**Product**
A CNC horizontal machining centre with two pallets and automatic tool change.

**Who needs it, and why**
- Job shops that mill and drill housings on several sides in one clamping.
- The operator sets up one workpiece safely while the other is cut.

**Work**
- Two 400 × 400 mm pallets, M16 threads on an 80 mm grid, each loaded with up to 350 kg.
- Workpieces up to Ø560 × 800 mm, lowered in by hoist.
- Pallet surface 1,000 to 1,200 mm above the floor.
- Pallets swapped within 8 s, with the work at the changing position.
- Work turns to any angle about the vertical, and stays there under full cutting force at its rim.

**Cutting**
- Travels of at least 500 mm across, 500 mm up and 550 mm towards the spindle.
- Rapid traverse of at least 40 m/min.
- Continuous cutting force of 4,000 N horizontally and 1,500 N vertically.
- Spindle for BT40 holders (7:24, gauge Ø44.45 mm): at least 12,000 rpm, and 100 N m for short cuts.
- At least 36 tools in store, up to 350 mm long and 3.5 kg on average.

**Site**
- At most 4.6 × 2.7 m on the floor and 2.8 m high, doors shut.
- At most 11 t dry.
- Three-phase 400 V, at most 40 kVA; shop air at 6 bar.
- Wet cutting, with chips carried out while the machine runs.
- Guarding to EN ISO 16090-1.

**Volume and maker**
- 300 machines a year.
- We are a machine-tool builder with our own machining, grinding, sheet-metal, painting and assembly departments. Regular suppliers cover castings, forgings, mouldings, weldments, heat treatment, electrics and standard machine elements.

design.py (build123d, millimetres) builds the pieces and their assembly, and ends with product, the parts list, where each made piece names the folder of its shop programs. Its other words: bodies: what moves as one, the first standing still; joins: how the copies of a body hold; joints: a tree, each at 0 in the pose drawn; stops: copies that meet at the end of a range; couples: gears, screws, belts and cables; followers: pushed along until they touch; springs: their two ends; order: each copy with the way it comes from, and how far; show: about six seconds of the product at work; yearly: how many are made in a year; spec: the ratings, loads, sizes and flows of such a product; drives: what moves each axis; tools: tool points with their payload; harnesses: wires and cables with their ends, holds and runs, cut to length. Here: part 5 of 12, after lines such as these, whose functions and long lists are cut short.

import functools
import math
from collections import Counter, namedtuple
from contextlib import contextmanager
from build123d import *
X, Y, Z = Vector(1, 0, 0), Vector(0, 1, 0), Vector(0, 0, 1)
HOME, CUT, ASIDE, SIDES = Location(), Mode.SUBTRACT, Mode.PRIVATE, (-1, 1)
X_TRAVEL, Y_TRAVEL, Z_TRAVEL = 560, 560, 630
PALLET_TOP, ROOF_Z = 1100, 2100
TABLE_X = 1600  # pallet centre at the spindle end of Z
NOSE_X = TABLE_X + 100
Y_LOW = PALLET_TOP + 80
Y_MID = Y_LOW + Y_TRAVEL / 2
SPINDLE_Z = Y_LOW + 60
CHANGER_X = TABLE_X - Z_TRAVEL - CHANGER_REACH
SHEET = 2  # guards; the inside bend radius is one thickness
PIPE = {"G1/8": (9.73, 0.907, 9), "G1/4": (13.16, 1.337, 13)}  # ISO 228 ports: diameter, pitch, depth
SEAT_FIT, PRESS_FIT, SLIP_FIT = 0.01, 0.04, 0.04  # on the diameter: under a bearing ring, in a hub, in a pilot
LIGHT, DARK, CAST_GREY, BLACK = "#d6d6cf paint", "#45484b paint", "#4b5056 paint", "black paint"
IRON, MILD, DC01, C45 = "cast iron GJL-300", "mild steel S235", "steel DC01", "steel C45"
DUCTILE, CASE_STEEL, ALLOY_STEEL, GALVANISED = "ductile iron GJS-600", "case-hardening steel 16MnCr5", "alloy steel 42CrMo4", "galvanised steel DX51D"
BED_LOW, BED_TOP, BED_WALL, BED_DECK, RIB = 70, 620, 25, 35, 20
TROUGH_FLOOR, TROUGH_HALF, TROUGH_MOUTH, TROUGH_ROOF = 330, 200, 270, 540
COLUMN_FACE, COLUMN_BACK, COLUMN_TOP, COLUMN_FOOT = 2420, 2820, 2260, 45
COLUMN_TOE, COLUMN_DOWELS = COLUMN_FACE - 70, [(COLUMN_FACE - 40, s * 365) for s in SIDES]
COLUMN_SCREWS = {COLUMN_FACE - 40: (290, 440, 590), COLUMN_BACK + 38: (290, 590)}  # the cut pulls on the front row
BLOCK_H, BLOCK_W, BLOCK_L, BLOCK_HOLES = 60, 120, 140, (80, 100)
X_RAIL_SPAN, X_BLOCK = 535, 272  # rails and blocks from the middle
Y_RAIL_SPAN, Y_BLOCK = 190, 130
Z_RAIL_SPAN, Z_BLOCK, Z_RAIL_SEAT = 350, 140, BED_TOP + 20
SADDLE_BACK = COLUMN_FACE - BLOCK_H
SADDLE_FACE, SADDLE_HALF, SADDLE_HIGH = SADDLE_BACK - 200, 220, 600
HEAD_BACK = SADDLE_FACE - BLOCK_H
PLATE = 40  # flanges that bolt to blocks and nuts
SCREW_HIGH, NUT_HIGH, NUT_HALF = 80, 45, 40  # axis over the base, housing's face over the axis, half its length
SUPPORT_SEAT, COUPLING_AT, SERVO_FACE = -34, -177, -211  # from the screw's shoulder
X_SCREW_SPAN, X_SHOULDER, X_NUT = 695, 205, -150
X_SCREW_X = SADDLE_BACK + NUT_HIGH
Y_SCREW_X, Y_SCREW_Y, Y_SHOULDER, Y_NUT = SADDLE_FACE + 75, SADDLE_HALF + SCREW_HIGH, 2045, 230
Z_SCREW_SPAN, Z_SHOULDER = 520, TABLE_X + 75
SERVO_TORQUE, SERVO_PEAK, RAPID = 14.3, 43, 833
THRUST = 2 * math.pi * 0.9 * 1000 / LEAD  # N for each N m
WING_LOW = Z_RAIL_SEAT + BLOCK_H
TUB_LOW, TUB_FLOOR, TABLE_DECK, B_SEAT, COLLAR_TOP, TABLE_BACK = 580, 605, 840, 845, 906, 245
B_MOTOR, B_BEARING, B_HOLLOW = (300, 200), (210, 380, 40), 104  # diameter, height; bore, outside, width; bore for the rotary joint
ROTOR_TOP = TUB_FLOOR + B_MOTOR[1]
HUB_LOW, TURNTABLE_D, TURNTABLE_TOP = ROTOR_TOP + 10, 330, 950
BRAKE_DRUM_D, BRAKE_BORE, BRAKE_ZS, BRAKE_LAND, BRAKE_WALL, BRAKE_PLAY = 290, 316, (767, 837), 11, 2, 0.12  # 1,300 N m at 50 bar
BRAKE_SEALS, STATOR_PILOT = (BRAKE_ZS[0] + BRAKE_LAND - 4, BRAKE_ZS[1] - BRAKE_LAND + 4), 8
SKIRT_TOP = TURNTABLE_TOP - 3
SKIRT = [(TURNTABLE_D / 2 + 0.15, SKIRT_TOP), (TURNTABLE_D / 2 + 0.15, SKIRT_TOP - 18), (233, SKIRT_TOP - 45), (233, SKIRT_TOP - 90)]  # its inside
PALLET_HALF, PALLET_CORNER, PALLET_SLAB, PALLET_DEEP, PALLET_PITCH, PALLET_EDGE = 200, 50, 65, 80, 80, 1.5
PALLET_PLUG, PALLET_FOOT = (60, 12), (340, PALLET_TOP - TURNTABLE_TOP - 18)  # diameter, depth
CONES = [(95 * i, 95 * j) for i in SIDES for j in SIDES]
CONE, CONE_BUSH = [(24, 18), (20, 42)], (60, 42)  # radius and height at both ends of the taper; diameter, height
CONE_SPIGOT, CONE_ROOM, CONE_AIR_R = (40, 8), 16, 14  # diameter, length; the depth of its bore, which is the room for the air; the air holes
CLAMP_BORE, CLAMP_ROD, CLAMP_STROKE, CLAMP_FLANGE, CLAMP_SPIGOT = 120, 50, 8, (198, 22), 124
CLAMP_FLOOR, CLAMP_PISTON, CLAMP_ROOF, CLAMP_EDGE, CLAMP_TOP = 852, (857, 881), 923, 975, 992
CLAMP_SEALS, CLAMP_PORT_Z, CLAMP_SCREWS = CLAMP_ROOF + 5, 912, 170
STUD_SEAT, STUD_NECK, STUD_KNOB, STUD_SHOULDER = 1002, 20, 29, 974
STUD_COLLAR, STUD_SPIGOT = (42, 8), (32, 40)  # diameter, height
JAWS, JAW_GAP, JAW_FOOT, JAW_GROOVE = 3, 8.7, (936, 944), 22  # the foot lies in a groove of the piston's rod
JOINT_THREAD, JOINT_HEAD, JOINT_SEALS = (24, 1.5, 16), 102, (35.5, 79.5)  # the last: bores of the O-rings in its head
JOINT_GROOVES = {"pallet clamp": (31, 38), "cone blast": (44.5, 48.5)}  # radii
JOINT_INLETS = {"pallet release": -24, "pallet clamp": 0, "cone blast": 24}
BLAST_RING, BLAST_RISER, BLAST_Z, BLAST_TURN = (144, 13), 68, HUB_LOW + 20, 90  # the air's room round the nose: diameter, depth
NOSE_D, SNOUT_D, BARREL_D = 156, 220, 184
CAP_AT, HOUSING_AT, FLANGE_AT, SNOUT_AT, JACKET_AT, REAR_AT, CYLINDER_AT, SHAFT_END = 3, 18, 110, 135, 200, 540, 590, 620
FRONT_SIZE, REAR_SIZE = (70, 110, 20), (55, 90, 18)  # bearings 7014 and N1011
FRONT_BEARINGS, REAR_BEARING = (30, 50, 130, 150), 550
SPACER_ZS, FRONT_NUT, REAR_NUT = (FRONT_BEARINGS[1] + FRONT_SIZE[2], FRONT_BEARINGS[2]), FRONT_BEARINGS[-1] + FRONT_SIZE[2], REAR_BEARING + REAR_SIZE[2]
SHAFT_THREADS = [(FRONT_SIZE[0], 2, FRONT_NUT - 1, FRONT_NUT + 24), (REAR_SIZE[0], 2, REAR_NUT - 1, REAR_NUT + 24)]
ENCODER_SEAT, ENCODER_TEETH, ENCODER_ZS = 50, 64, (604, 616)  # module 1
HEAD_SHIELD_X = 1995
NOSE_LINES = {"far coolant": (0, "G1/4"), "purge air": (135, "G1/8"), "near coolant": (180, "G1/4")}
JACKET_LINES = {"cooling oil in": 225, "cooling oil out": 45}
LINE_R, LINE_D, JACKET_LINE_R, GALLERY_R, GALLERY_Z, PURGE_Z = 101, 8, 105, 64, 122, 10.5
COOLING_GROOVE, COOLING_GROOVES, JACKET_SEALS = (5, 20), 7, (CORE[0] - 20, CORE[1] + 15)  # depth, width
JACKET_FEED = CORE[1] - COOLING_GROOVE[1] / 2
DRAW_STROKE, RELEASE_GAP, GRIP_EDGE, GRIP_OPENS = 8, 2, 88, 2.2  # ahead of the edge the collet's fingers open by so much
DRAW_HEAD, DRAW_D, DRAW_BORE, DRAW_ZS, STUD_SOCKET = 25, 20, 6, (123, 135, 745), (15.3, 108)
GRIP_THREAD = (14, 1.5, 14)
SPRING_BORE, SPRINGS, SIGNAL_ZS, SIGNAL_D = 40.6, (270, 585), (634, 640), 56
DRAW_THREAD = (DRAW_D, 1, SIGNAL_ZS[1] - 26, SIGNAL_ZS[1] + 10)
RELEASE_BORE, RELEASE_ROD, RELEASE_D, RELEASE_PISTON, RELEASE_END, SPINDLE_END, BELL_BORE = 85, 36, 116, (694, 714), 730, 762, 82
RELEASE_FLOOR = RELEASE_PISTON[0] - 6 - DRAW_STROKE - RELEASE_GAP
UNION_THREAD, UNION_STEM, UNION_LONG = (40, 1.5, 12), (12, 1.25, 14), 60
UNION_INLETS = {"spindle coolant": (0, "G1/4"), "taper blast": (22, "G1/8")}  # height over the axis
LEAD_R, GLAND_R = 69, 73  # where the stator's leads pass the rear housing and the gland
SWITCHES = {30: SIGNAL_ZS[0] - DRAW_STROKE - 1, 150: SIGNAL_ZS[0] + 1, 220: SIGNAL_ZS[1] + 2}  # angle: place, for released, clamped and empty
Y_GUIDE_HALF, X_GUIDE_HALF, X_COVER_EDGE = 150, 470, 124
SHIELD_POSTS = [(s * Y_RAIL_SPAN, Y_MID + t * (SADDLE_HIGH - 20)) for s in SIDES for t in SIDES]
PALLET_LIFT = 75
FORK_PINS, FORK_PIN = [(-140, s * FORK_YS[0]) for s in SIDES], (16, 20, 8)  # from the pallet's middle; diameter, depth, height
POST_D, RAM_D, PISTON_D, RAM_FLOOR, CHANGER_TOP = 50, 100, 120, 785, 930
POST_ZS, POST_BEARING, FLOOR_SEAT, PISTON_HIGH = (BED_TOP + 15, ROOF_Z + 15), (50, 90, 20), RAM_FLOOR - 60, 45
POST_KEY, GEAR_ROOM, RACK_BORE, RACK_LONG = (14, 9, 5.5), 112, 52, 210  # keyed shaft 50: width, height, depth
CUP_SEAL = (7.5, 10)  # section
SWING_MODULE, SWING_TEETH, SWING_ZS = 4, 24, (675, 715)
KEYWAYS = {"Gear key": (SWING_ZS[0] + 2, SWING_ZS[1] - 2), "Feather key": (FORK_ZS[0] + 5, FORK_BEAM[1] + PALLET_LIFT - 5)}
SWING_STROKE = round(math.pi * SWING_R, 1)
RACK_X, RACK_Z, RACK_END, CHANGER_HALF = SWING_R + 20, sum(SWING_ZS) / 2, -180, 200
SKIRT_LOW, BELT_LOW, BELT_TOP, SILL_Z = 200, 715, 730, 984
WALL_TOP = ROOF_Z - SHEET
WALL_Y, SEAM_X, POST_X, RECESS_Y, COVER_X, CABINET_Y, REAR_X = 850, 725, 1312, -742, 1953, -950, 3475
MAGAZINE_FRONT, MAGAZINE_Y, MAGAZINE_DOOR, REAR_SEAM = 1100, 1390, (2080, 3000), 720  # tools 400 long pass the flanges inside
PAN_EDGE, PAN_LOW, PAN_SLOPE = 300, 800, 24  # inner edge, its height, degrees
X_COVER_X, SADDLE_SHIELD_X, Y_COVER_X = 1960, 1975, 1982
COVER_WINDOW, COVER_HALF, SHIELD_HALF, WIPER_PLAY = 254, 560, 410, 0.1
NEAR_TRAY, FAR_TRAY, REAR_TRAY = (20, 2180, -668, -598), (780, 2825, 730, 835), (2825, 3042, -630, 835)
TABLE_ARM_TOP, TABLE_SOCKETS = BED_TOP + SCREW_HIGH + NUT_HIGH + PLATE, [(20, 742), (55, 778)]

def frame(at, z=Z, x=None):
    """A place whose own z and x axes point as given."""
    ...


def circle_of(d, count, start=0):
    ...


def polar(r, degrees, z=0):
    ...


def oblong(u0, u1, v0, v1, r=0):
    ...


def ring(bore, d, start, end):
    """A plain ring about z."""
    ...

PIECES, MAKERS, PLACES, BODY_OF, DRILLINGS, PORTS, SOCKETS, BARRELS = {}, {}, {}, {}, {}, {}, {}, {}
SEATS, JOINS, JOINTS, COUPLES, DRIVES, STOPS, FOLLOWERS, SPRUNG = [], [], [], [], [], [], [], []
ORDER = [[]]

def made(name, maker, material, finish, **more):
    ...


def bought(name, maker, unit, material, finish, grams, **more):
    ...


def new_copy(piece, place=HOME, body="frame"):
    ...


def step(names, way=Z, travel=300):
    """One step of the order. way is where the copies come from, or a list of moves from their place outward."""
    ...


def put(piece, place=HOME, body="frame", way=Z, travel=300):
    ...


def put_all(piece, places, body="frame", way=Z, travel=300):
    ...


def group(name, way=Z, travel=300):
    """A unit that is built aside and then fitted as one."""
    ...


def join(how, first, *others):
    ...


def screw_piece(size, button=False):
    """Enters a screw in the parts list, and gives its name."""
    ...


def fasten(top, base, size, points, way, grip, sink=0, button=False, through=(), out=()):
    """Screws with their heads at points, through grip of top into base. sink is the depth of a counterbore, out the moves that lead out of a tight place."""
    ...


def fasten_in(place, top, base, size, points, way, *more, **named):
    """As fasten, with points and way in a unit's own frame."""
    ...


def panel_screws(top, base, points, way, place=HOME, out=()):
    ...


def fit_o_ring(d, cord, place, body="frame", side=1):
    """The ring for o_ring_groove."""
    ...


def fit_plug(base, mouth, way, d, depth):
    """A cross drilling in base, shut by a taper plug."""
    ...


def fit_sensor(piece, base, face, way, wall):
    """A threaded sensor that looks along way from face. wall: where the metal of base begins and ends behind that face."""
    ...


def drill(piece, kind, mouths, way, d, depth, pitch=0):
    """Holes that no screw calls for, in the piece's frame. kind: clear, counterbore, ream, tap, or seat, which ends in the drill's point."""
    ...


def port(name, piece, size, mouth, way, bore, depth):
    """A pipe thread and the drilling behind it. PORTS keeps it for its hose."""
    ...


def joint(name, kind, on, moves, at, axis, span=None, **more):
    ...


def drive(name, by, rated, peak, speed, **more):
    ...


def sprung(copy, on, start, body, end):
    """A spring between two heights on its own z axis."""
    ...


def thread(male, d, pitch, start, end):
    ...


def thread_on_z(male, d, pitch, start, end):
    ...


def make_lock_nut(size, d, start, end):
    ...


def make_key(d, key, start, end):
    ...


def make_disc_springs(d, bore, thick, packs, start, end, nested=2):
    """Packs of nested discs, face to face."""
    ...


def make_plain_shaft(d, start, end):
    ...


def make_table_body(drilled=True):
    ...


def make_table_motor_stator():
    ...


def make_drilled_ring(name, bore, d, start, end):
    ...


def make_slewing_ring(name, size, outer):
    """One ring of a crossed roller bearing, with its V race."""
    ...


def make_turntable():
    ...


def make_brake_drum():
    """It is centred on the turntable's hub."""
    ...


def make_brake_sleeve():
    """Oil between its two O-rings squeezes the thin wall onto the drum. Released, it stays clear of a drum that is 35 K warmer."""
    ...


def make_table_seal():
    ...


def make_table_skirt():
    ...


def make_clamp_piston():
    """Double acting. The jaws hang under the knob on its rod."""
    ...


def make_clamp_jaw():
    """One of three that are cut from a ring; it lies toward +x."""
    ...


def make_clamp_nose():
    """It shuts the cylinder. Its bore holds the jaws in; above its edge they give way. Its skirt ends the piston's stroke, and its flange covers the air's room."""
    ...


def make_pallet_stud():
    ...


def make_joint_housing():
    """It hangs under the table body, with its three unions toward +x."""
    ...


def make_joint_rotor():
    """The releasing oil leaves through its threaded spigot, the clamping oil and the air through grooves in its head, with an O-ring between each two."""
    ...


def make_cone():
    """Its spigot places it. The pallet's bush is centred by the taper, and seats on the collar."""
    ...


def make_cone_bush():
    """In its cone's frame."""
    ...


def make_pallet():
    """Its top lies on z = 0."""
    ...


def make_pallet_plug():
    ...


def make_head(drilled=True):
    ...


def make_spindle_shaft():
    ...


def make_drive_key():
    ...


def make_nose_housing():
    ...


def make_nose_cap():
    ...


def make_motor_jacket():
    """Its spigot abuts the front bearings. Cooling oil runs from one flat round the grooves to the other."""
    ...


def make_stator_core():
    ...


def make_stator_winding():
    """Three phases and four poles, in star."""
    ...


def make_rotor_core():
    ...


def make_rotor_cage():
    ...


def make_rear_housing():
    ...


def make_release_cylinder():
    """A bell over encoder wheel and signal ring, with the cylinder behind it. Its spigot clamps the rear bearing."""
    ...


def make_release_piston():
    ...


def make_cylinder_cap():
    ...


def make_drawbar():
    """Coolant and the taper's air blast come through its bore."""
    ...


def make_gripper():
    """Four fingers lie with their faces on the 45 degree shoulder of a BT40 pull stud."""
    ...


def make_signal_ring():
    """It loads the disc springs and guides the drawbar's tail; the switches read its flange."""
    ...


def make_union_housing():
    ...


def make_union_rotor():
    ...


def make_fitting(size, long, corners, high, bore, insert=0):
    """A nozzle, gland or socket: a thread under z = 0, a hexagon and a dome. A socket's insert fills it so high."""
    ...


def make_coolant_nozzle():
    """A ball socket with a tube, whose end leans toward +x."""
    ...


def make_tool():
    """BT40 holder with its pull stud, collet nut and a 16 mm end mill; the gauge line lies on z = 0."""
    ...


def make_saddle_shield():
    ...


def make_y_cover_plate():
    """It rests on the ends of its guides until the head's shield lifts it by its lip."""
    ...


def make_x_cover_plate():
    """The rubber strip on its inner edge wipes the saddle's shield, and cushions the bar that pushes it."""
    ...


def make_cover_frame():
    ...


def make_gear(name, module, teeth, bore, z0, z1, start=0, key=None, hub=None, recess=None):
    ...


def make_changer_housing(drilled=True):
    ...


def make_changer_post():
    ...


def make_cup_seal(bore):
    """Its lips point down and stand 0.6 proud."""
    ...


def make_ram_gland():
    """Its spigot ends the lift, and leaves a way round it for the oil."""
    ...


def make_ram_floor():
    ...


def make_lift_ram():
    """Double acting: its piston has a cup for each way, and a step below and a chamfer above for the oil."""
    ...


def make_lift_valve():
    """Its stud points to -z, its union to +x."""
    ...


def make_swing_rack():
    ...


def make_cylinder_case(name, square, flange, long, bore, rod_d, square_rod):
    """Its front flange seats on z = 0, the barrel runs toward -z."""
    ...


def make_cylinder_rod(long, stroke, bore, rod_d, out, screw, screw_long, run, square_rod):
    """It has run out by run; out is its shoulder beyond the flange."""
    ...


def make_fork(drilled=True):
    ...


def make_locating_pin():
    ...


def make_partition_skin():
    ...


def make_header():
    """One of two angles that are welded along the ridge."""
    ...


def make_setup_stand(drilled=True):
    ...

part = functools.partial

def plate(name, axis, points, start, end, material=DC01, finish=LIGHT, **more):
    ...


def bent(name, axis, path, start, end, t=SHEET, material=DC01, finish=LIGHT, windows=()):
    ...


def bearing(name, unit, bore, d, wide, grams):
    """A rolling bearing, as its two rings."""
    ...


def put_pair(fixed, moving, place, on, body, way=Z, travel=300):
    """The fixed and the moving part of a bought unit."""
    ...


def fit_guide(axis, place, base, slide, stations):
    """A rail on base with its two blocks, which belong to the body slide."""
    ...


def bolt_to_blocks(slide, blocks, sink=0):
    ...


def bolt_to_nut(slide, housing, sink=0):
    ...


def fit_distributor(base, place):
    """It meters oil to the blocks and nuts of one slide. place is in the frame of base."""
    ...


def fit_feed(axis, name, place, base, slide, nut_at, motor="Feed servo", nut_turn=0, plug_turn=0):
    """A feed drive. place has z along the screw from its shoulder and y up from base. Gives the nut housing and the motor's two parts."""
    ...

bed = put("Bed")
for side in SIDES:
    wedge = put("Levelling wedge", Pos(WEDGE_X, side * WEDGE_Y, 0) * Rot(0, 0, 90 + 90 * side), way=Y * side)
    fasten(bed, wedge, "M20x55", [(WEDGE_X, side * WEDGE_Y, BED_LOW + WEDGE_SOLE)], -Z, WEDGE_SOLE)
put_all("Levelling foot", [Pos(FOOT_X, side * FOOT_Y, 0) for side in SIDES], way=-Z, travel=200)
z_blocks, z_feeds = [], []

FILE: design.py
for side, word in zip(SIDES, ("near", "far")):
    z_blocks += fit_guide("Z", Pos(TABLE_X - Z_TRAVEL / 2, side * Z_RAIL_SPAN, Z_RAIL_SEAT), bed, "table", [Z_TRAVEL / 2 + s * Z_BLOCK for s in SIDES])
    z_feeds.append(fit_feed("Z", f"z screw {word}", frame((Z_SHOULDER, side * Z_SCREW_SPAN, BED_TOP + SCREW_HIGH), -X, -Y), bed, "table", Z_SHOULDER - TABLE_X))

# ======== Column, saddle and Y drive

join("press", bed, *put_all("Dowel pin", [Pos(x, y, BED_TOP) for x, y in COLUMN_DOWELS], travel=40))
drill("Bed", "ream", [(x, y, BED_TOP) for x, y in COLUMN_DOWELS], -Z, 16, 26)
drill("Column", "ream", [(x, y, BED_TOP) for x, y in COLUMN_DOWELS], Z, 16.03, COLUMN_FOOT)
drill("Column", "tap", [((COLUMN_FACE + COLUMN_BACK) / 2, s * 195, COLUMN_TOP) for s in SIDES], -Z, 24, 40, 3)  # for eye bolts
drill("Saddle", "tap", [(Y_SCREW_X + 25, -170, Y_MID + SADDLE_HIGH), (Y_SCREW_X + 25, SADDLE_HALF - 15, Y_SHOULDER - SERVO_FACE)], -Z, 16, 30)
column = put("Column")
fasten(column, bed, "M20x55", [(x, s * y, BED_TOP + 24) for x, ys in COLUMN_SCREWS.items() for y in ys for s in SIDES], -Z, 24, COLUMN_FOOT - 24)
x_blocks, x_feeds = [], []
for side, word in zip(SIDES, ("lower", "upper")):
    x_blocks += fit_guide("X", frame((COLUMN_FACE, 0, Y_MID + side * X_RAIL_SPAN), -X, Y), column, "saddle", [s * X_BLOCK for s in SIDES])
    x_feeds.append(fit_feed("X", f"x screw {word}", frame((X_SCREW_X, X_SHOULDER, Y_MID + side * X_SCREW_SPAN), -Y, Z), column, "saddle",
                            X_SHOULDER - X_NUT, plug_turn=-90 if side > 0 else 0))
with group("saddle", -X, 100):
    saddle = put("Saddle", HOME, "saddle")
    fit_distributor(saddle, frame((SADDLE_FACE + 100, -SADDLE_HALF, Y_MID), -Y, Z))
bolt_to_blocks(saddle, x_blocks)
for feed in x_feeds:
    bolt_to_nut(saddle, feed[0])
y_blocks = []
for side in SIDES:
    y_blocks += fit_guide("Y", frame((SADDLE_FACE, side * Y_RAIL_SPAN, Y_MID), -X, Z), saddle, "head", [SPINDLE_Z - Y_MID + s * Y_BLOCK for s in SIDES])
y_feed = fit_feed("Y", "y screw", frame((Y_SCREW_X, Y_SCREW_Y, Y_SHOULDER), -Z, -X), saddle, "head", Y_SHOULDER - SPINDLE_Z - Y_NUT, "Braked servo", -90, 90)

joint("z axis", "slide", "frame", "table", [TABLE_X, 0, WING_LOW], -X, [0, Z_TRAVEL])
joint("x axis", "slide", "frame", "saddle", [SADDLE_BACK, 0, Y_MID], Y, [-X_TRAVEL / 2, X_TRAVEL / 2])
joint("y axis", "slide", "saddle", "head", [HEAD_BACK, 0, SPINDLE_Z], Z, [Y_LOW - SPINDLE_Z, Y_LOW + Y_TRAVEL - SPINDLE_Z])
# X and Z have two like servos each, which the control keeps in step.
for axis_name, feeds in (("x axis", x_feeds), ("y axis", [y_feed]), ("z axis", z_feeds)):
    drive(axis_name, feeds[0][1], *[int(len(feeds) * torque * THRUST / 100) * 100 for torque in (SERVO_TORQUE, SERVO_PEAK)], RAPID, brake=axis_name == "y axis")

# ======== Head and spindle

made("Head", make_head, IRON, "#5a5c5e paint")
made("Spindle shaft", make_spindle_shaft, "case-hardening steel 20MnCr5", "ground steel", threads=[thread_on_z(True, *size) for size in SHAFT_THREADS])
made("Drive key", make_drive_key, ALLOY_STEEL, "blackened steel")
made("Nose housing", make_nose_housing, C45, "blackened steel")
made("Nose cap", make_nose_cap, C45, "blackened steel")
made("Inner spacer", part(ring, FRONT_SIZE[0] + 0.05, 82, *SPACER_ZS), "bearing steel 100Cr6", "ground steel")
made("Outer spacer", part(ring, 98, FRONT_SIZE[1] - SLIP_FIT, *SPACER_ZS), "bearing steel 100Cr6", "ground steel")
made("Motor jacket", make_motor_jacket, C45, "steel")
made("Stator core", make_stator_core, "electrical steel M270-35A", "grey steel")
made("Stator winding", make_stator_winding, "copper winding", "copper")
made("Rotor core", make_rotor_core, "electrical steel M270-35A", "grey steel")
made("Rotor cage", make_rotor_cage, "aluminium A380", "aluminium")
made("Rear housing", make_rear_housing, C45, "steel")
made("Encoder wheel", part(make_gear, "Encoder wheel", 1, ENCODER_TEETH, ENCODER_SEAT, *ENCODER_ZS), C45, "steel")
made("Release cylinder", make_release_cylinder, C45, "blackened steel")
made("Release piston", make_release_piston, ALLOY_STEEL, "ground steel")
made("Cylinder cap", make_cylinder_cap, C45, "blackened steel", threads=[thread_on_z(False, *UNION_THREAD[:2], SPINDLE_END, SPINDLE_END - UNION_THREAD[2] - 1)])
made("Drawbar", make_drawbar, ALLOY_STEEL, "ground steel", threads=[thread_on_z(True, *DRAW_THREAD)])
made("Signal ring", make_signal_ring, ALLOY_STEEL, "steel")
bought("Disc spring stack", part(make_disc_springs, 40, 20.4, 2.25, 64, *SPRINGS), "disc spring stack, 128 of DIN 2093 A 40 x 20.4 x 2.25 nested in twos, 10000 N",
       "spring steel", "blackened steel", 2100)
bearing("Front bearing", "angular contact bearing 7014, ceramic balls, sealed and greased for life, 18000 rpm, 70 x 110 x 20", *FRONT_SIZE, 520)  # dm x n = 1.26 million
bearing("Rear bearing", "cylindrical roller bearing N1011, greased, 55 x 90 x 18", *REAR_SIZE, 400)
for nut_name, nut_thread, nut_d, nut_at, nut_long in (("Front lock nut", SHAFT_THREADS[0][:2], 92, FRONT_NUT, 20), ("Rear lock nut", SHAFT_THREADS[1][:2], 70, REAR_NUT, 20),
                                                      ("Drawbar nut", DRAW_THREAD[:2], 32, SIGNAL_ZS[1], 10)):
    bought(nut_name, part(make_lock_nut, nut_thread[0], nut_d, nut_at, nut_at + nut_long), "precision lock nut M{} x {}".format(*nut_thread), C45, "blackened steel",
           round(0.006 * nut_long * (nut_d ** 2 - nut_thread[0] ** 2)), threads=[thread_on_z(False, *nut_thread, nut_at, nut_at + nut_long)])
bought("Gripper", make_gripper, "collet gripper for BT40 pull studs, 45 degrees, with coolant seal, 15 kN", "spring steel", "blackened steel", 85,
       threads=[thread_on_z(True, *GRIP_THREAD[:2], DRAW_ZS[0], DRAW_ZS[0] + GRIP_THREAD[2])])
UNION = "rotary union for coolant and air with non-return inlets, floating seal with 10 of stroke, 70 bar, 15000 rpm"
bought("Union housing", make_union_housing, UNION, "aluminium", "aluminium", 190, threads=[thread_on_z(True, *UNION_THREAD[:2], 0, -UNION_THREAD[2])])
bought("Union rotor", make_union_rotor, UNION, "stainless steel", "steel", 95,
       threads=[thread_on_z(True, *UNION_STEM[:2], DRAW_ZS[2] - SPINDLE_END, DRAW_ZS[2] - SPINDLE_END - UNION_STEM[2])])
bought("Coolant nozzle", make_coolant_nozzle, "ball coolant nozzle G1/8 with bent tube, bore 4", "brass", "brass", 45, threads=[thread_on_z(True, *PIPE["G1/8"][:2], 0, -7)])
bought("Motor gland", part(make_fitting, 25, 8, 30, 24, 17.5), "cable gland M25 x 1.5, brass", "brass", "chrome", 48, threads=[thread_on_z(True, 25, 1.5, 0, -8)])
bought("Tool", make_tool, "BT40 collet chuck with pull stud and 16 mm end mill", "case-hardening steel", "bright steel", 1500, prop=True)
AT_SPINDLE = frame((NOSE_X, 0, SPINDLE_Z), X, Y)


def on_spindle(z):
    return AT_SPINDLE * Pos(0, 0, z)


for line, (turn, size) in NOSE_LINES.items():
    port(line, "Head", size, polar(LINE_R, turn, CYLINDER_AT), -Z, LINE_D, CYLINDER_AT - SNOUT_AT)
    drill("Head", "counterbore", [polar(LINE_R, turn, SNOUT_AT)], Z, 14, 1.6)
    drill("Nose housing", "clear", [polar(LINE_R, turn, SNOUT_AT)], -Z, *((LINE_D, SNOUT_AT - FLANGE_AT) if "coolant" in line else (4, SNOUT_AT - GALLERY_Z + 6)))
for line, turn in JACKET_LINES.items():
    port(line, "Head", "G1/4", polar(JACKET_LINE_R, turn, CYLINDER_AT), -Z, LINE_D, CYLINDER_AT - JACKET_FEED + 4)
purge_turn = NOSE_LINES["purge air"][0]
drill("Nose housing", "clear", [polar(GALLERY_R, purge_turn, HOUSING_AT)], Z, 5, GALLERY_Z + 4 - HOUSING_AT)
drill("Nose cap", "clear", [polar(GALLERY_R, purge_turn, HOUSING_AT)], -Z, 5, HOUSING_AT - PURGE_Z + 2)
drill("Nose cap", "clear", [(0, -75, PURGE_Z)], Y, 3, 28)  # drain
drill("Head", "tap", [(0, 126, HEAD_BACK - NOSE_X - 70)], -Y, 12, 16)  # for an eye bolt
drill("Drawbar", "clear", [(0, 0, DRAW_ZS[2])], -Z, DRAW_BORE, DRAW_ZS[2] - DRAW_ZS[0])
drill("Drawbar", "tap", [(0, 0, DRAW_ZS[0])], Z, GRIP_THREAD[0], GRIP_THREAD[2] + 3, GRIP_THREAD[1])
drill("Drawbar", "tap", [(0, 0, DRAW_ZS[2])], -Z, UNION_STEM[0], UNION_STEM[2] + 3, UNION_STEM[1])
drill("Signal ring", "tap", [(0, 0, SIGNAL_ZS[1])], -Z, DRAW_D, SIGNAL_ZS[1] - DRAW_THREAD[2] - 4, DRAW_THREAD[1])
drill("Signal ring", "clear", [(x, y, SIGNAL_ZS[1]) for x, y in circle_of(48, 2)], -Z, 4, SIGNAL_ZS[1] - SIGNAL_ZS[0])  # for a pin spanner
drill("Rear housing", "clear", [(0, -LEAD_R, CYLINDER_AT)], -Z, 16, CYLINDER_AT - REAR_AT + 6)  # the stator's leads
drill("Rear housing", "clear", [(0, -79, REAR_NUT)], Y, 4, 5)  # it vents the motor's room
drill("Release cylinder", "tap", [(0, -GLAND_R, CYLINDER_AT)], Z, 25, 12, 1.5)
port("tool release", "Cylinder cap", "G1/4", (0, -33, SPINDLE_END), -Z, 6, SPINDLE_END - RELEASE_PISTON[1] - 2)
port("release return", "Release cylinder", "G1/8", (0, RELEASE_D / 2, RELEASE_FLOOR + 3), -Y, 5, (RELEASE_D - RELEASE_BORE) / 2 + 1)
for line, (inlet_y, size) in UNION_INLETS.items():
    PORTS[line] = ("Union housing-1", Vector(0, inlet_y, UNION_LONG), -Z, size)

with group("head", -X, 250):
    head = put("Head", AT_SPINDLE, "head")
    for turn in JACKET_LINES.values():
        fit_plug(head, polar(122, turn, JACKET_FEED), polar(-1, turn), 7, 122 - BARREL_D / 2 + 1)
    for turn, _ in NOSE_LINES.values():
        fit_o_ring(10, 2, AT_SPINDLE * Pos(polar(LINE_R, turn, SNOUT_AT + 0.8)), "head")
    fit_distributor(head, frame((-Y_RAIL_SPAN, 0, HEAD_BACK - PLATE - NOSE_X), -Z, Y))
bolt_to_blocks(head, y_blocks)
bolt_to_nut(head, y_feed[0], Y_SCREW_X - NUT_HIGH - HEAD_BACK)
with group("spindle cartridge", -X, 720):
    nose = put("Nose housing", AT_SPINDLE, "head")
    fit_plug(nose, polar(SNOUT_D / 2, purge_turn, GALLERY_Z), polar(-1, purge_turn), 5, SNOUT_D / 2 - GALLERY_R + 4)
    jacket = put("Motor jacket", AT_SPINDLE, "head", X, 60)
    fasten_in(AT_SPINDLE, jacket, nose, "M8x25", [(x, y, JACKET_AT + 10) for x, y in circle_of(134, 4)], -Z, 10, out=[X * 330])
    with group("stator", X, 340):
        stator, winding = put("Stator core", AT_SPINDLE, "head"), new_copy("Stator winding", AT_SPINDLE, "head")
        ORDER[-1].append({"put": [winding], "in_place": "wound"})
    with group("spindle shaft and bearings", -X, 760):
        spindle = put("Spindle shaft", AT_SPINDLE, "spindle")
        for bearing_at in FRONT_BEARINGS:
            if bearing_at == FRONT_BEARINGS[2]:
                step([new_copy("Inner spacer", AT_SPINDLE, "spindle"), new_copy("Outer spacer", AT_SPINDLE, "head")], X, 600)
            rings = put_pair("Front bearing outer", "Front bearing inner", on_spindle(bearing_at), "head", "spindle", X, 600)
            join("press", spindle, rings[1])
        put("Front lock nut", AT_SPINDLE, "spindle", X, 500)
        with group("rotor", X, 400):
            rotor, cage = (put(name, AT_SPINDLE, "spindle", X) for name in ("Rotor core", "Rotor cage"))
        with group("drawbar and gripper", -X, 760):
            drawbar = put("Drawbar", AT_SPINDLE, "drawbar")
            join("glue", drawbar, put("Gripper", AT_SPINDLE, "drawbar", -X, 20))  # thread locker
        sprung(put("Disc spring stack", AT_SPINDLE, "spindle", X, 500), "spindle", SPRINGS[0], "drawbar", SPRINGS[1])
    nose_cap = put("Nose cap", AT_SPINDLE, "head", -X, 50)
    fasten_in(AT_SPINDLE, nose_cap, nose, "M6x20", [(x, y, CAP_AT + 7) for x, y in circle_of(130, 6)], Z, HOUSING_AT - CAP_AT - 7, 7)
    fit_plug(nose_cap, polar(75, purge_turn, PURGE_Z), polar(-1, purge_turn), 4, 28)
    rear = put("Rear housing", AT_SPINDLE, "head", X, 220)
    fasten_in(AT_SPINDLE, rear, jacket, "M6x20", [(x, y, REAR_AT + 10) for x, y in circle_of(172, 4, 45)], -Z, 10)
    rear_rings = put_pair("Rear bearing outer", "Rear bearing inner", on_spindle(REAR_BEARING), "head", "spindle", X, 220)
    put("Rear lock nut", AT_SPINDLE, "spindle", X, 200)
    encoder_wheel = put("Encoder wheel", AT_SPINDLE, "spindle", X, 200)
    put("Signal ring", AT_SPINDLE, "drawbar", X, 200)
    drawbar_nut = put("Drawbar nut", AT_SPINDLE, "drawbar", X, 200)
    with group("release cylinder", X, 200):
        release_cylinder = put("Release cylinder", AT_SPINDLE, "head")
        fit_o_ring(RELEASE_ROD, 3, on_spindle(RELEASE_FLOOR - 7), "head")
        with group("release piston", X, 100):
            release_piston = put("Release piston", AT_SPINDLE, "release piston")
            fit_o_ring(RELEASE_BORE, 3, on_spindle(sum(RELEASE_PISTON) / 2), "release piston", -1)
        with group("cylinder cap", X, 50):
            cylinder_cap = put("Cylinder cap", AT_SPINDLE, "head")
            for bore, side in ((RELEASE_BORE, -1), (RELEASE_ROD, 1)):
                fit_o_ring(bore, 3, on_spindle(RELEASE_PISTON[1] + 9), "head", side)
        fasten_in(AT_SPINDLE, cylinder_cap, release_cylinder, "M6x20", [(x, y, RELEASE_END + 10) for x, y in circle_of(101, 6)], -Z, 10, SPINDLE_END - RELEASE_END - 10)
        put("Motor gland", AT_SPINDLE * Pos(0, -GLAND_R, CYLINDER_AT + 12), "head", X, 20)
    fasten_in(AT_SPINDLE, release_cylinder, rear, "M8x25", [polar(68, turn, CYLINDER_AT + 12) for turn in (60, 120, 240, 300)], -Z, 12)
    put_pair("Union housing", "Union rotor", on_spindle(SPINDLE_END), "head", "drawbar", X, 50)
    for seal_at in JACKET_SEALS:
        fit_o_ring(BARREL_D, 3, on_spindle(seal_at), "head", -1)
    for key in put_all("Drive key", [AT_SPINDLE * Rot(0, 0, turn) for turn in (0, 180)], "spindle", -X, 30):
        fasten_in(PLACES[key], key, spindle, "M6x20", [(33, 0, -1.5)], Z, 9.5, 6.5)
fasten_in(AT_SPINDLE, nose, head, "M8x25", [(x, y, SNOUT_AT - 12) for x, y in circle_of(201, 8, 22.5)], Z, 12, SNOUT_AT - FLANGE_AT - 12)
nozzles = [polar(LINE_R, turn, FLANGE_AT) for line, (turn, _) in NOSE_LINES.items() if "coolant" in line]
drill("Nose housing", "tap", nozzles, Z, PIPE["G1/8"][0], PIPE["G1/8"][2], PIPE["G1/8"][1])
nozzle_places = [AT_SPINDLE * frame(at, -Z, (-at.X, -at.Y, 0)) for at in nozzles]
put_all("Coolant nozzle", nozzle_places, "head", -X, 20)
for sensor_name, turn, sensor_z, sensor_r in (("Speed sensor", 320, sum(ENCODER_ZS) / 2, ENCODER_TEETH / 2 + 1.5), *[("Proximity switch", *at, SIGNAL_D / 2 + 1) for at in SWITCHES.items()]):
    fit_sensor(sensor_name, release_cylinder, polar(sensor_r, turn, sensor_z), polar(-1, turn), (BELL_BORE / 2 - sensor_r, RELEASE_D / 2 - sensor_r))
join("press", jacket, stator)  # stator and rotor are shrunk on
join("glue", stator, winding)  # varnish
join("overmould", rotor, cage)
join("press", spindle, rotor, rear_rings[1], encoder_wheel)
joint("spindle", "hinge", "head", "spindle", [NOSE_X + 90, 0, SPINDLE_Z], -X)
joint("drawbar", "slide", "spindle", "drawbar", on_spindle(DRAW_ZS[1]).position, -X, [0, DRAW_STROKE])
joint("tool release", "slide", "head", "release piston", on_spindle(RELEASE_PISTON[0]).position, -X, [0, DRAW_STROKE + RELEASE_GAP])
FOLLOWERS.append({"joint": "drawbar", "between": [drawbar_nut, release_piston], "toward": -1})
drive("spindle", [stator, rotor], 70, 120, 14000 * 6)
drive("tool release", [release_cylinder, release_piston], 23000, 23000, 50)  # at 50 bar

# ======== Covers of X and Y

# Each cover is a bought set of sliding plates that its slide pushes aside
X_COVER, Y_COVER = "telescopic way cover for X, flat, travel 560, with wipers and return springs", "telescopic way cover for Y, flat, travel 560, with wipers"
COVER_STEEL = ("stainless steel 430", "#55565a paint")
bought("Saddle shield", make_saddle_shield, Y_COVER, *COVER_STEEL, 16500)
bought("X cover frame", make_cover_frame, X_COVER, *COVER_STEEL, 13000)
bought("X cover plate", make_x_cover_plate, X_COVER, *COVER_STEEL, 4300)
bought("Y cover plate", make_y_cover_plate, Y_COVER, *COVER_STEEL, 3400)
plate("Head shield", "x", oblong(-135, 135, SPINDLE_Z - SHIELD_HALF, SPINDLE_Z + SHIELD_HALF, 5), HEAD_SHIELD_X, HEAD_SHIELD_X + SHEET, "stainless steel 304",
      "stainless steel", bores=[(0, SPINDLE_Z, SNOUT_D + 8)])
made("Shield post", part(ring, 10, 20, 0, SADDLE_FACE - SADDLE_SHIELD_X - SHEET), "aluminium 6061-T6", "aluminium")
head_shield = put("Head shield", HOME, "head", -X, 320)
panel_screws(head_shield, head, [(HEAD_SHIELD_X, 105 * s, SPINDLE_Z + 105 * t) for s in SIDES for t in SIDES], X)
put_all("Shield post", [frame((SADDLE_FACE, y, z), -X) for y, z in SHIELD_POSTS], "saddle", -X, 20)
y_cover = put_pair("Saddle shield", "Y cover plate", HOME, "saddle", "y cover", -X, 300)
fasten(y_cover[0], saddle, "M8x200", [(SADDLE_SHIELD_X, y, z) for y, z in SHIELD_POSTS], X, SADDLE_FACE - SADDLE_SHIELD_X)
splash = [(RECESS_Y + 1, BELT_TOP + 5), (NEAR_TRAY[2] - 3, BELT_TOP + 5), (NEAR_TRAY[2] - 3, PAN_LOW), (-TROUGH_MOUTH, PAN_LOW), (-TROUGH_MOUTH, BED_TOP + 5),
          (TROUGH_MOUTH, BED_TOP + 5), (TROUGH_MOUTH, PAN_LOW), (REAR_SEAM, PAN_LOW), (REAR_SEAM, WALL_TOP), (RECESS_Y + 1, WALL_TOP)]
plate("Splash wall", "x", splash, COVER_X, COVER_X + SHEET, windows=[oblong(5 - SHIELD_HALF, SHIELD_HALF - 5, Y_MID - 420, Y_MID + 420, 10)])
bent("Splash wall post", "y", [(COVER_X + SHEET, PAN_LOW + 30), (COVER_X + SHEET, BED_TOP), (COVER_X + 70, BED_TOP)], -30, 30, 5, MILD, CAST_GREY)
splash_posts = put_all("Splash wall post", [Pos(0, s * Z_RAIL_SPAN, 0) for s in SIDES], way=[Z * 90, X * -200])
for copy in splash_posts:
    fasten_in(PLACES[copy], copy, bed, "M10x25", [(COVER_X + 50, 0, BED_TOP + 5)], -Z, 5)
with group("X cover", -X, 280):
    splash_wall = put("Splash wall")
    x_plates = [new_copy("X cover plate", Pos(X_COVER_X, 0, Y_MID) * Rot(turn, 0, 0), f"{word} x cover") for word, turn in (("near", 180), ("far", 0))]
    x_cover = step([new_copy("X cover frame"), *x_plates], X, 30)[0]
    panel_screws(splash_wall, x_cover, [(COVER_X, y, Y_MID + s * (X_GUIDE_HALF + 13)) for y in (-380, 380) for s in SIDES], X)
for copy in splash_posts:
    panel_screws(splash_wall, copy, [(COVER_X, 0, PAN_LOW + 10)], X, PLACES[copy])
for side, copy in zip(SIDES, x_plates):
    joint(BODY_OF[copy], "slide", "frame", BODY_OF[copy], [X_COVER_X, side * SHIELD_HALF, Y_MID], Y * side, [0, X_TRAVEL / 2])
    FOLLOWERS.append({"joint": BODY_OF[copy], "between": [copy, y_cover[0]], "toward": -1})
joint("y cover", "slide", "saddle", "y cover", [Y_COVER_X, 0, Y_MID], Z, [0, Y_TRAVEL / 2])
FOLLOWERS.append({"joint": "y cover", "between": [y_cover[1], head_shield], "toward": -1})

# ======== Rotary table

made("Table body", make_table_body, IRON, "#6a7078 paint")
made("Turntable", make_turntable, C45, "steel")
made("Table skirt", make_table_skirt, "stainless steel 304", "stainless steel")
made("Brake drum", make_brake_drum, C45, "ground steel")
made("Brake sleeve", make_brake_sleeve, ALLOY_STEEL, "ground steel")
made("Clamp piston", make_clamp_piston, CASE_STEEL, "ground steel")
made("Clamp nose", make_clamp_nose, CASE_STEEL, "ground steel")
made("Clamp jaw", make_clamp_jaw, ALLOY_STEEL, "steel")
made("Cone", make_cone, CASE_STEEL, "ground steel")
made("Cone bush", make_cone_bush, CASE_STEEL, "ground steel")
made("Pallet stud", make_pallet_stud, CASE_STEEL, "blackened steel")
made("Pallet", make_pallet, IRON, "ground steel")
made("Pallet plug", make_pallet_plug, C45, "steel")
B_UNIT, B_RINGS = "direct-drive table motor 300 x 200, 150 N m, 160 rpm, 400 V, with encoder", "crossed roller bearing 210 x 380 x 40, static 281 kN"
bought("Table motor stator", make_table_motor_stator, B_UNIT, "steel and copper", BLACK, 33000)
bought("Table motor rotor", part(make_drilled_ring, "Table motor rotor", 104, 240, 40.1, B_MOTOR[1]), B_UNIT, C45, "steel", 24000)
bought("Table bearing outer", part(make_slewing_ring, "Table bearing outer", B_BEARING, True), B_RINGS, "bearing steel", "ground steel", 11895)
bought("Table bearing inner", part(make_slewing_ring, "Table bearing inner", B_BEARING, False), B_RINGS, "bearing steel", "ground steel", 9405)
bought("Table seal", make_table_seal, "rotary shaft seal 330 x 380 x 16, type A, nbr", "rubber NBR", "black rubber", 420)
bought("Clamp spring stack", part(make_disc_springs, 100, 51, 3.5, 8, CLAMP_PISTON[1], CLAMP_ROOF, 1), "disc spring stack, 8 of DIN 2093 B 100 x 51 x 3.5, 8000 N",
       "spring steel", "blackened steel", 1280)
ROTARY_JOINT = "rotary joint with three passages G1/4, oil 70 bar and air"
bought("Rotary joint housing", make_joint_housing, ROTARY_JOINT, "aluminium", "aluminium", 3000)
bought("Rotary joint rotor", make_joint_rotor, ROTARY_JOINT, "stainless steel", "steel", 3000, threads=[thread_on_z(True, *JOINT_THREAD[:2], HUB_LOW, HUB_LOW + JOINT_THREAD[2])])
bought("Table socket", part(make_fitting, 20, 8, 27.5, 18, 14, 24), "panel socket M23 on the table motor's leads, thread M20 x 1.5", "brass", "chrome", 32, threads=[thread_on_z(True, 20, 1.5, 0, -8)])
AT_TABLE = Pos(TABLE_X, 0, 0)

brake_z, brake_face = sum(BRAKE_ZS) / 2, TABLE_BACK - 4
drill("Table body", "counterbore", [(TABLE_BACK, 0, brake_z)], -X, 22, TABLE_BACK - brake_face)

port("table brake", "Table body", "G1/4", (brake_face, 0, brake_z), -X, 8, brake_face - BRAKE_BORE / 2 + 1)
for hole_kind, hole_x, hole_d, hole_depth in (("counterbore", TABLE_BACK, 30, TABLE_BACK - brake_face), ("tap", brake_face, 20, 12), ("clear", brake_face, 16, 45)):
    drill("Table body", hole_kind, [(hole_x, y, z) for y, z in TABLE_SOCKETS], -X, hole_d, hole_depth, 1.5 * (hole_kind == "tap"))
drill("Table body", "tap", [(x, s * 270, WING_LOW + 60) for x in (-140, 140) for s in SIDES], -Z, 12, 22)  # for eye bolts
drill("Turntable", "tap", [(0, 0, HUB_LOW)], Z, JOINT_THREAD[0], JOINT_THREAD[2] + 3, JOINT_THREAD[1])
drill("Turntable", "clear", [(0, 0, HUB_LOW)], Z, 8, CLAMP_FLOOR - HUB_LOW)
oil_r, air_r = (sum(radii) / 2 for radii in JOINT_GROOVES.values())
oil_slant = math.radians(42)  # between the cylinder's floor and the bearing's seat
drill("Turntable", "clear", [polar(oil_r, -BLAST_TURN, HUB_LOW) - polar(3 * math.sin(oil_slant), -BLAST_TURN, 3 * math.cos(oil_slant))],
      polar(math.sin(oil_slant), -BLAST_TURN, math.cos(oil_slant)), 5, round((CLAMP_PORT_Z - HUB_LOW) / math.cos(oil_slant)) + 5)
drill("Turntable", "clear", [polar(air_r, BLAST_TURN, HUB_LOW)], Z, 4, BLAST_Z + 5 - HUB_LOW)
drill("Turntable", "clear", [polar(BLAST_RISER, BLAST_TURN, TURNTABLE_TOP - BLAST_RING[1])], -Z, 5, TURNTABLE_TOP - BLAST_RING[1] - BLAST_Z + 5)
# Air leaves through each cone's top and sweeps taper and collar as the bush comes down. A seated pallet shuts it off, which the air unit's pressure switch reads.
for turn in range(45, 360, 90):
    drill("Turntable", "clear", [polar(BLAST_RING[0] / 2 - 1, turn, TURNTABLE_TOP - 5)], polar(1, turn, -0.15).normalized(), 5, 48)
drill("Cone", "clear", [(s * CONE_AIR_R, 0, CONE[1][1]) for s in SIDES], -Z, 5, CONE[1][1] + CONE_SPIGOT[1])
drill("Clamp nose", "clear", [polar(CLAMP_BORE / 2 - 2, -BLAST_TURN, CLAMP_PORT_Z)], polar(-1, -BLAST_TURN), 6, 7)  # the oil's way to the springs' room
for line, inlet_y in JOINT_INLETS.items():
    PORTS[line] = ("Rotary joint housing-1", Vector(30, inlet_y, TUB_LOW - 25), -X, "G1/4")
drill("Pallet", "tap", [(i * PALLET_PITCH, j * PALLET_PITCH, 0) for i in range(-2, 3) for j in range(-2, 3) if i or j], -Z, 16, 30)
drill("Pallet", "clear", [(x, y, -PALLET_DEEP) for x, y in FORK_PINS], Z, FORK_PIN[0] + 0.5, FORK_PIN[2] + 4)
drill("Pallet plug", "tap", [(0, 0, 0)], -Z, 8, PALLET_PLUG[1])  # to jack it out


def fit_cones(place, base, z):
    cones = put_all("Cone", [place * Pos(x, y, z) for x, y in CONES], BODY_OF[base], travel=60)
    join("press", base, *cones)
    return cones


def fit_pallet(place, body, stud=None):
    """A pallet with its cone bushes, pull stud and plug; stud is one that stands in the clamp already. Gives the pallet and the bushes."""
    as_on_table = place * Pos(0, 0, -PALLET_TOP)

    def bolt_and_plug(pull_stud):
        fasten_in(place, pallet, pull_stud, "M20x55", [(0, 0, -PALLET_PLUG[1] - 21)], -Z, PALLET_TOP - PALLET_PLUG[1] - 21 - STUD_SEAT - STUD_SPIGOT[1], 21)
        join("press", pallet, put("Pallet plug", place, body, travel=30))

    with group(f"pallet on the {body}"):
        pallet = put("Pallet", place, body)
        bushes = put_all("Cone bush", [as_on_table * Pos(x, y, TURNTABLE_TOP) for x, y in CONES], body, -Z, 60)
        for bush, (x, y) in zip(bushes, CONES):
            fasten_in(place, pallet, bush, "M8x90", [(x, y, -12)], -Z, PALLET_FOOT[1] - CONE_BUSH[1] - 12, 12)
        if not stud:
            bolt_and_plug(put("Pallet stud", as_on_table, body, -Z, 80))
    if stud:
        bolt_and_plug(stud)
    return pallet, bushes


# A fixed sheet on each side keeps the trough's chips from the rail; the table's wing passes over it.
rail_cover = [(Z_RAIL_SPAN - 37, BED_TOP), (TROUGH_MOUTH, BED_TOP), (TROUGH_MOUTH, WING_LOW - 24), (Z_RAIL_SPAN - BLOCK_W / 2 - 4, WING_LOW - 3)]
drains = [("y", oblong(x - 20, x + 20, BED_TOP - 1, BED_TOP + 10), TROUGH_MOUTH, Z_RAIL_SPAN) for x in (-200, 200)]  # for spray that gets behind it
bent("Rail cover", "x", rail_cover[::-1], -600, 600, finish=DARK, windows=drains)
for copy in put_all("Rail cover", [Pos(TABLE_X - 270, 0, 0) * Rot(0, 0, turn) for turn in (0, 180)], way=[Z * 15, X * -1300]):
    panel_screws(copy, bed, [(x, Z_RAIL_SPAN - 47, BED_TOP + SHEET) for x in (-380, 380)], -Z, PLACES[copy])
with group("rotary table", [Z * 20, X * -420, Z * 400]):
    table = put("Table body", AT_TABLE, "table")
    b_motor = put_pair("Table motor stator", "Table motor rotor", AT_TABLE * Pos(0, 0, TUB_FLOOR), "table", "turntable")
    fasten_in(AT_TABLE, table, b_motor[0], "M10x40", [(x, y, TUB_LOW) for x, y in circle_of(270, 4, 45)], Z, TUB_FLOOR - TUB_LOW)
    brake_drum = put("Brake drum", AT_TABLE, "turntable", travel=120)
    with group("brake sleeve", Z, 120):
        brake_sleeve = put("Brake sleeve", AT_TABLE, "table")
        for seal_at in BRAKE_SEALS:
            fit_o_ring(BRAKE_BORE, 3, AT_TABLE * Pos(0, 0, seal_at), "table", -1)
    b_rings = put_pair("Table bearing outer", "Table bearing inner", AT_TABLE * Pos(0, 0, B_SEAT), "table", "turntable", Z, 80)
    fasten_in(AT_TABLE, b_rings[0], table, "M12x60", [(x, y, B_SEAT + 27) for x, y in circle_of(350, 8, 22.5)], -Z, B_SEAT + 27 - BRAKE_ZS[1], 13, through=[brake_sleeve])
    with group("turntable", Z, 120):
        turntable = put("Turntable", AT_TABLE, "turntable")
        fit_plug(turntable, polar(B_BEARING[0] / 2, BLAST_TURN, BLAST_Z), polar(-1, BLAST_TURN), 7, B_BEARING[0] / 2 - air_r + 5)
        fit_plug(turntable, polar(TURNTABLE_D / 2, -BLAST_TURN, CLAMP_PORT_Z), polar(-1, -BLAST_TURN), 7, (TURNTABLE_D - CLAMP_SPIGOT) / 2 + 1)
    fasten_in(AT_TABLE, turntable, b_rings[1], "M12x60", [(x, y, B_SEAT + 80) for x, y in circle_of(240, 8, 22.5)], -Z, 40, TURNTABLE_TOP - B_SEAT - 80)
    fasten_in(AT_TABLE, turntable, b_motor[1], "M12x60", [(x, y, ROTOR_TOP + 42) for x, y in circle_of(CLAMP_SCREWS, 4, 22.5)], -Z, 42, TURNTABLE_TOP - ROTOR_TOP - 42, through=[brake_drum])
    join("press", table, put("Table seal", AT_TABLE * Pos(0, 0, COLLAR_TOP - 17), "table", travel=80))
    table_skirt = put("Table skirt", AT_TABLE, "turntable", travel=120)
    for turn in (10, 130, 250):
        fasten_in(AT_TABLE, table_skirt, turntable, "M5x10", [polar(SKIRT[0][0] + SHEET, turn, SKIRT_TOP - 6.5)], polar(-1, turn), SKIRT[0][0] + SHEET - TURNTABLE_D / 2, button=True)
    with group("clamp piston", Z, 120):
        clamp_piston = put("Clamp piston", AT_TABLE, "pallet clamp")
        fit_o_ring(CLAMP_BORE, 3, AT_TABLE * Pos(0, 0, sum(CLAMP_PISTON) / 2), "pallet clamp", -1)
        inner_stud = put("Pallet stud", AT_TABLE, "turntable", travel=40)
        for turn in range(0, 360, 360 // JAWS):
            between = polar(1, turn + 180 / JAWS)  # a screw's head in each gap spaces the jaws
            mouth = between * STUD_KNOB / 2 + Z * (JAW_FOOT[1] + 5)
            drill("Clamp piston", "tap", [mouth], -between, 5, 8)
            join("glue", clamp_piston, put(screw_piece("M5x10"), AT_TABLE * frame(mouth + between * 3.5, between), "pallet clamp", between, 12))  # thread locker
        for turn in range(0, 360, 360 // JAWS):
            put("Clamp jaw", AT_TABLE * Rot(0, 0, turn), "pallet clamp", polar(1, turn), 30)
    sprung(put("Clamp spring stack", AT_TABLE, "turntable", travel=170), "turntable", CLAMP_ROOF, "pallet clamp", CLAMP_PISTON[1])
    with group("clamp nose", Z, 160):
        clamp_nose = put("Clamp nose", AT_TABLE, "turntable")
        fit_o_ring(CLAMP_ROD, 4, AT_TABLE * Pos(0, 0, CLAMP_SEALS), "turntable")
        fit_o_ring(CLAMP_SPIGOT, 3, AT_TABLE * Pos(0, 0, CLAMP_SEALS), "turntable", -1)
    fasten_in(AT_TABLE, clamp_nose, turntable, "M12x40", [(x, y, TURNTABLE_TOP + 9) for x, y in circle_of(CLAMP_SCREWS, 4, 67.5)], -Z, 9, CLAMP_FLANGE[1] - 9)
    table_cones = fit_cones(AT_TABLE, turntable, TURNTABLE_TOP)
    for cone in table_cones:
        fasten_in(PLACES[cone], cone, turntable, "M12x60", [(0, 0, 26)], -Z, 26 + CONE_ROOM, CONE[1][1] - 26)
    with group("rotary joint", -Z, 270):
        joint_housing, joint_rotor = put_pair("Rotary joint housing", "Rotary joint rotor", AT_TABLE, "table", "turntable")
        for bore in JOINT_SEALS:
            fit_o_ring(bore + 0.5, 3, AT_TABLE * Pos(0, 0, HUB_LOW - 1.2), "turntable")
    join("glue", turntable, joint_rotor)  # thread locker
    fasten_in(AT_TABLE, joint_housing, table, "M6x20", [(0, 65 * s, TUB_LOW - 10) for s in SIDES], Z, 10)
    table_sockets = put_all("Table socket", [AT_TABLE * frame((brake_face, y, z), X) for y, z in TABLE_SOCKETS], "table", X, 20)
    fit_distributor(table, Pos(0, -Z_RAIL_SPAN - 15, WING_LOW + 60))
    inner_pallet, inner_bushes = fit_pallet(AT_TABLE * Pos(0, 0, PALLET_TOP), "turntable", inner_stud)
bolt_to_blocks(table, z_blocks, 20)
for feed in z_feeds:
    bolt_to_nut(table, feed[0])
JOINS.extend([bush, cone, "rests"] for bush, cone in zip(inner_bushes, table_cones))
joint("b axis", "hinge", "table", "turntable", [TABLE_X, 0, B_SEAT + 20], Z)
joint("pallet clamp", "slide", "turntable", "pallet clamp", [TABLE_X, 0, CLAMP_PISTON[0]], Z, [0, CLAMP_STROKE])
STOPS.append({"joint": "pallet clamp", "at": CLAMP_STROKE, "between": [clamp_piston, clamp_nose]})
drive("b axis", b_motor, 150, 450, 600, brake=True)
drive("pallet clamp", [turntable, clamp_piston], 46000, 46000, 25)  # the rod's side at 50 bar

# ======== Pallet changer


def cylinder(name, unit, square, flange, long, stroke, bore, rod_d, out, screw, finish, grams, run=0, square_rod=False):
    """A cylinder with a front flange; screw is the rod's thread: diameter, pitch, length."""
    BARRELS[name] = square, long
    bought(name, part(make_cylinder_case, name, square, flange, long, bore, rod_d, square_rod), unit, "aluminium and steel", finish, grams[0])
    bought(f"{name} rod", part(make_cylinder_rod, long, stroke, bore, rod_d, out, screw[0], screw[2], run, square_rod), unit, C45, "chrome", grams[1],
           threads=[thread(True, *screw[:2], [0, 0, out], [0, 0, out + screw[2]])])


made("Changer housing", make_changer_housing, IRON, CAST_GREY)
made("Changer post", make_changer_post, ALLOY_STEEL, "ground steel")
made("Swing gear", part(make_gear, "Swing gear", SWING_MODULE, SWING_TEETH, POST_D - PRESS_FIT, *SWING_ZS, key=POST_KEY), CASE_STEEL, "steel")
made("Swing rack", make_swing_rack, ALLOY_STEEL, "steel")
made("Ram floor", make_ram_floor, C45, "steel")
made("Lift ram", make_lift_ram, ALLOY_STEEL, "ground steel")
made("Ram gland", make_ram_gland, DUCTILE, CAST_GREY)
bought("Piston seal", part(make_cup_seal, PISTON_D - 2 * CUP_SEAL[0]), "piston seal, U cup 105 x 120 x 10", "rubber PU", "blue rubber", 27)
bought("Rod seal", part(make_cup_seal, RAM_D), "rod seal, U cup 100 x 115 x 10", "rubber PU", "blue rubber", 26)
bought("Rack cap", part(make_plain_shaft, RACK_BORE + 0.08, 0, 8), "core plug DIN 443, 52", "steel", "zinc steel", 32)
bought("Lift valve", make_lift_valve, "load-holding valve G1/4 with reverse check, set to 14 bar, swivel body", "steel", "zinc steel", 320,
       threads=[thread_on_z(True, *PIPE["G1/4"][:2], 0, 2 - PIPE["G1/4"][2])])
made("Fork", make_fork, DUCTILE, LIGHT)
made("Partition skin", make_partition_skin, DC01, LIGHT)
made("Header", make_header, DC01, LIGHT)
made("Set-up stand", make_setup_stand, IRON, CAST_GREY)
made("Locating pin", make_locating_pin, CASE_STEEL, "ground steel")
bearing("Post bearing", "sealed deep groove bearing 50 x 90 x 20", *POST_BEARING, 460)
for key_name, (key_low, key_top) in KEYWAYS.items():
    bought(key_name, part(make_key, POST_D, POST_KEY, key_low, key_top), f"parallel key DIN6885 A 14 x 9 x {key_top - key_low}", C45, "steel", key_top - key_low)
cylinder("Swing cylinder", "hydraulic cylinder 63/28, stroke set to 150.8, 70 bar, cushioned, front flange, with two switches", 76, 90, 240, SWING_STROKE, 63, 28,
         RACK_END + CHANGER_HALF, (20, 1.5, 28), BLACK, (5400, 2100))
AT_CHANGER = Pos(CHANGER_X, 0, 0)

ram_stop = RAM_FLOOR + PISTON_HIGH + PALLET_LIFT
for line, port_z in (("pallet lift", RAM_FLOOR + 3), ("pallet lower", ram_stop + 6)):
    drill("Changer housing", "counterbore", [(0, 97, port_z)], -Y, 22, 7)
    port(line, "Changer housing", "G1/4", (0, 90, port_z), -Y, 6, 91 - PISTON_D / 2)
drill("Ram floor", "tap", [(44 * s, 0, RAM_FLOOR) for s in SIDES], -Z, 8, 14)  # for a puller
drill("Swing rack", "tap", [(RACK_X, RACK_END, RACK_Z)], Y, 20, 32, 1.5)
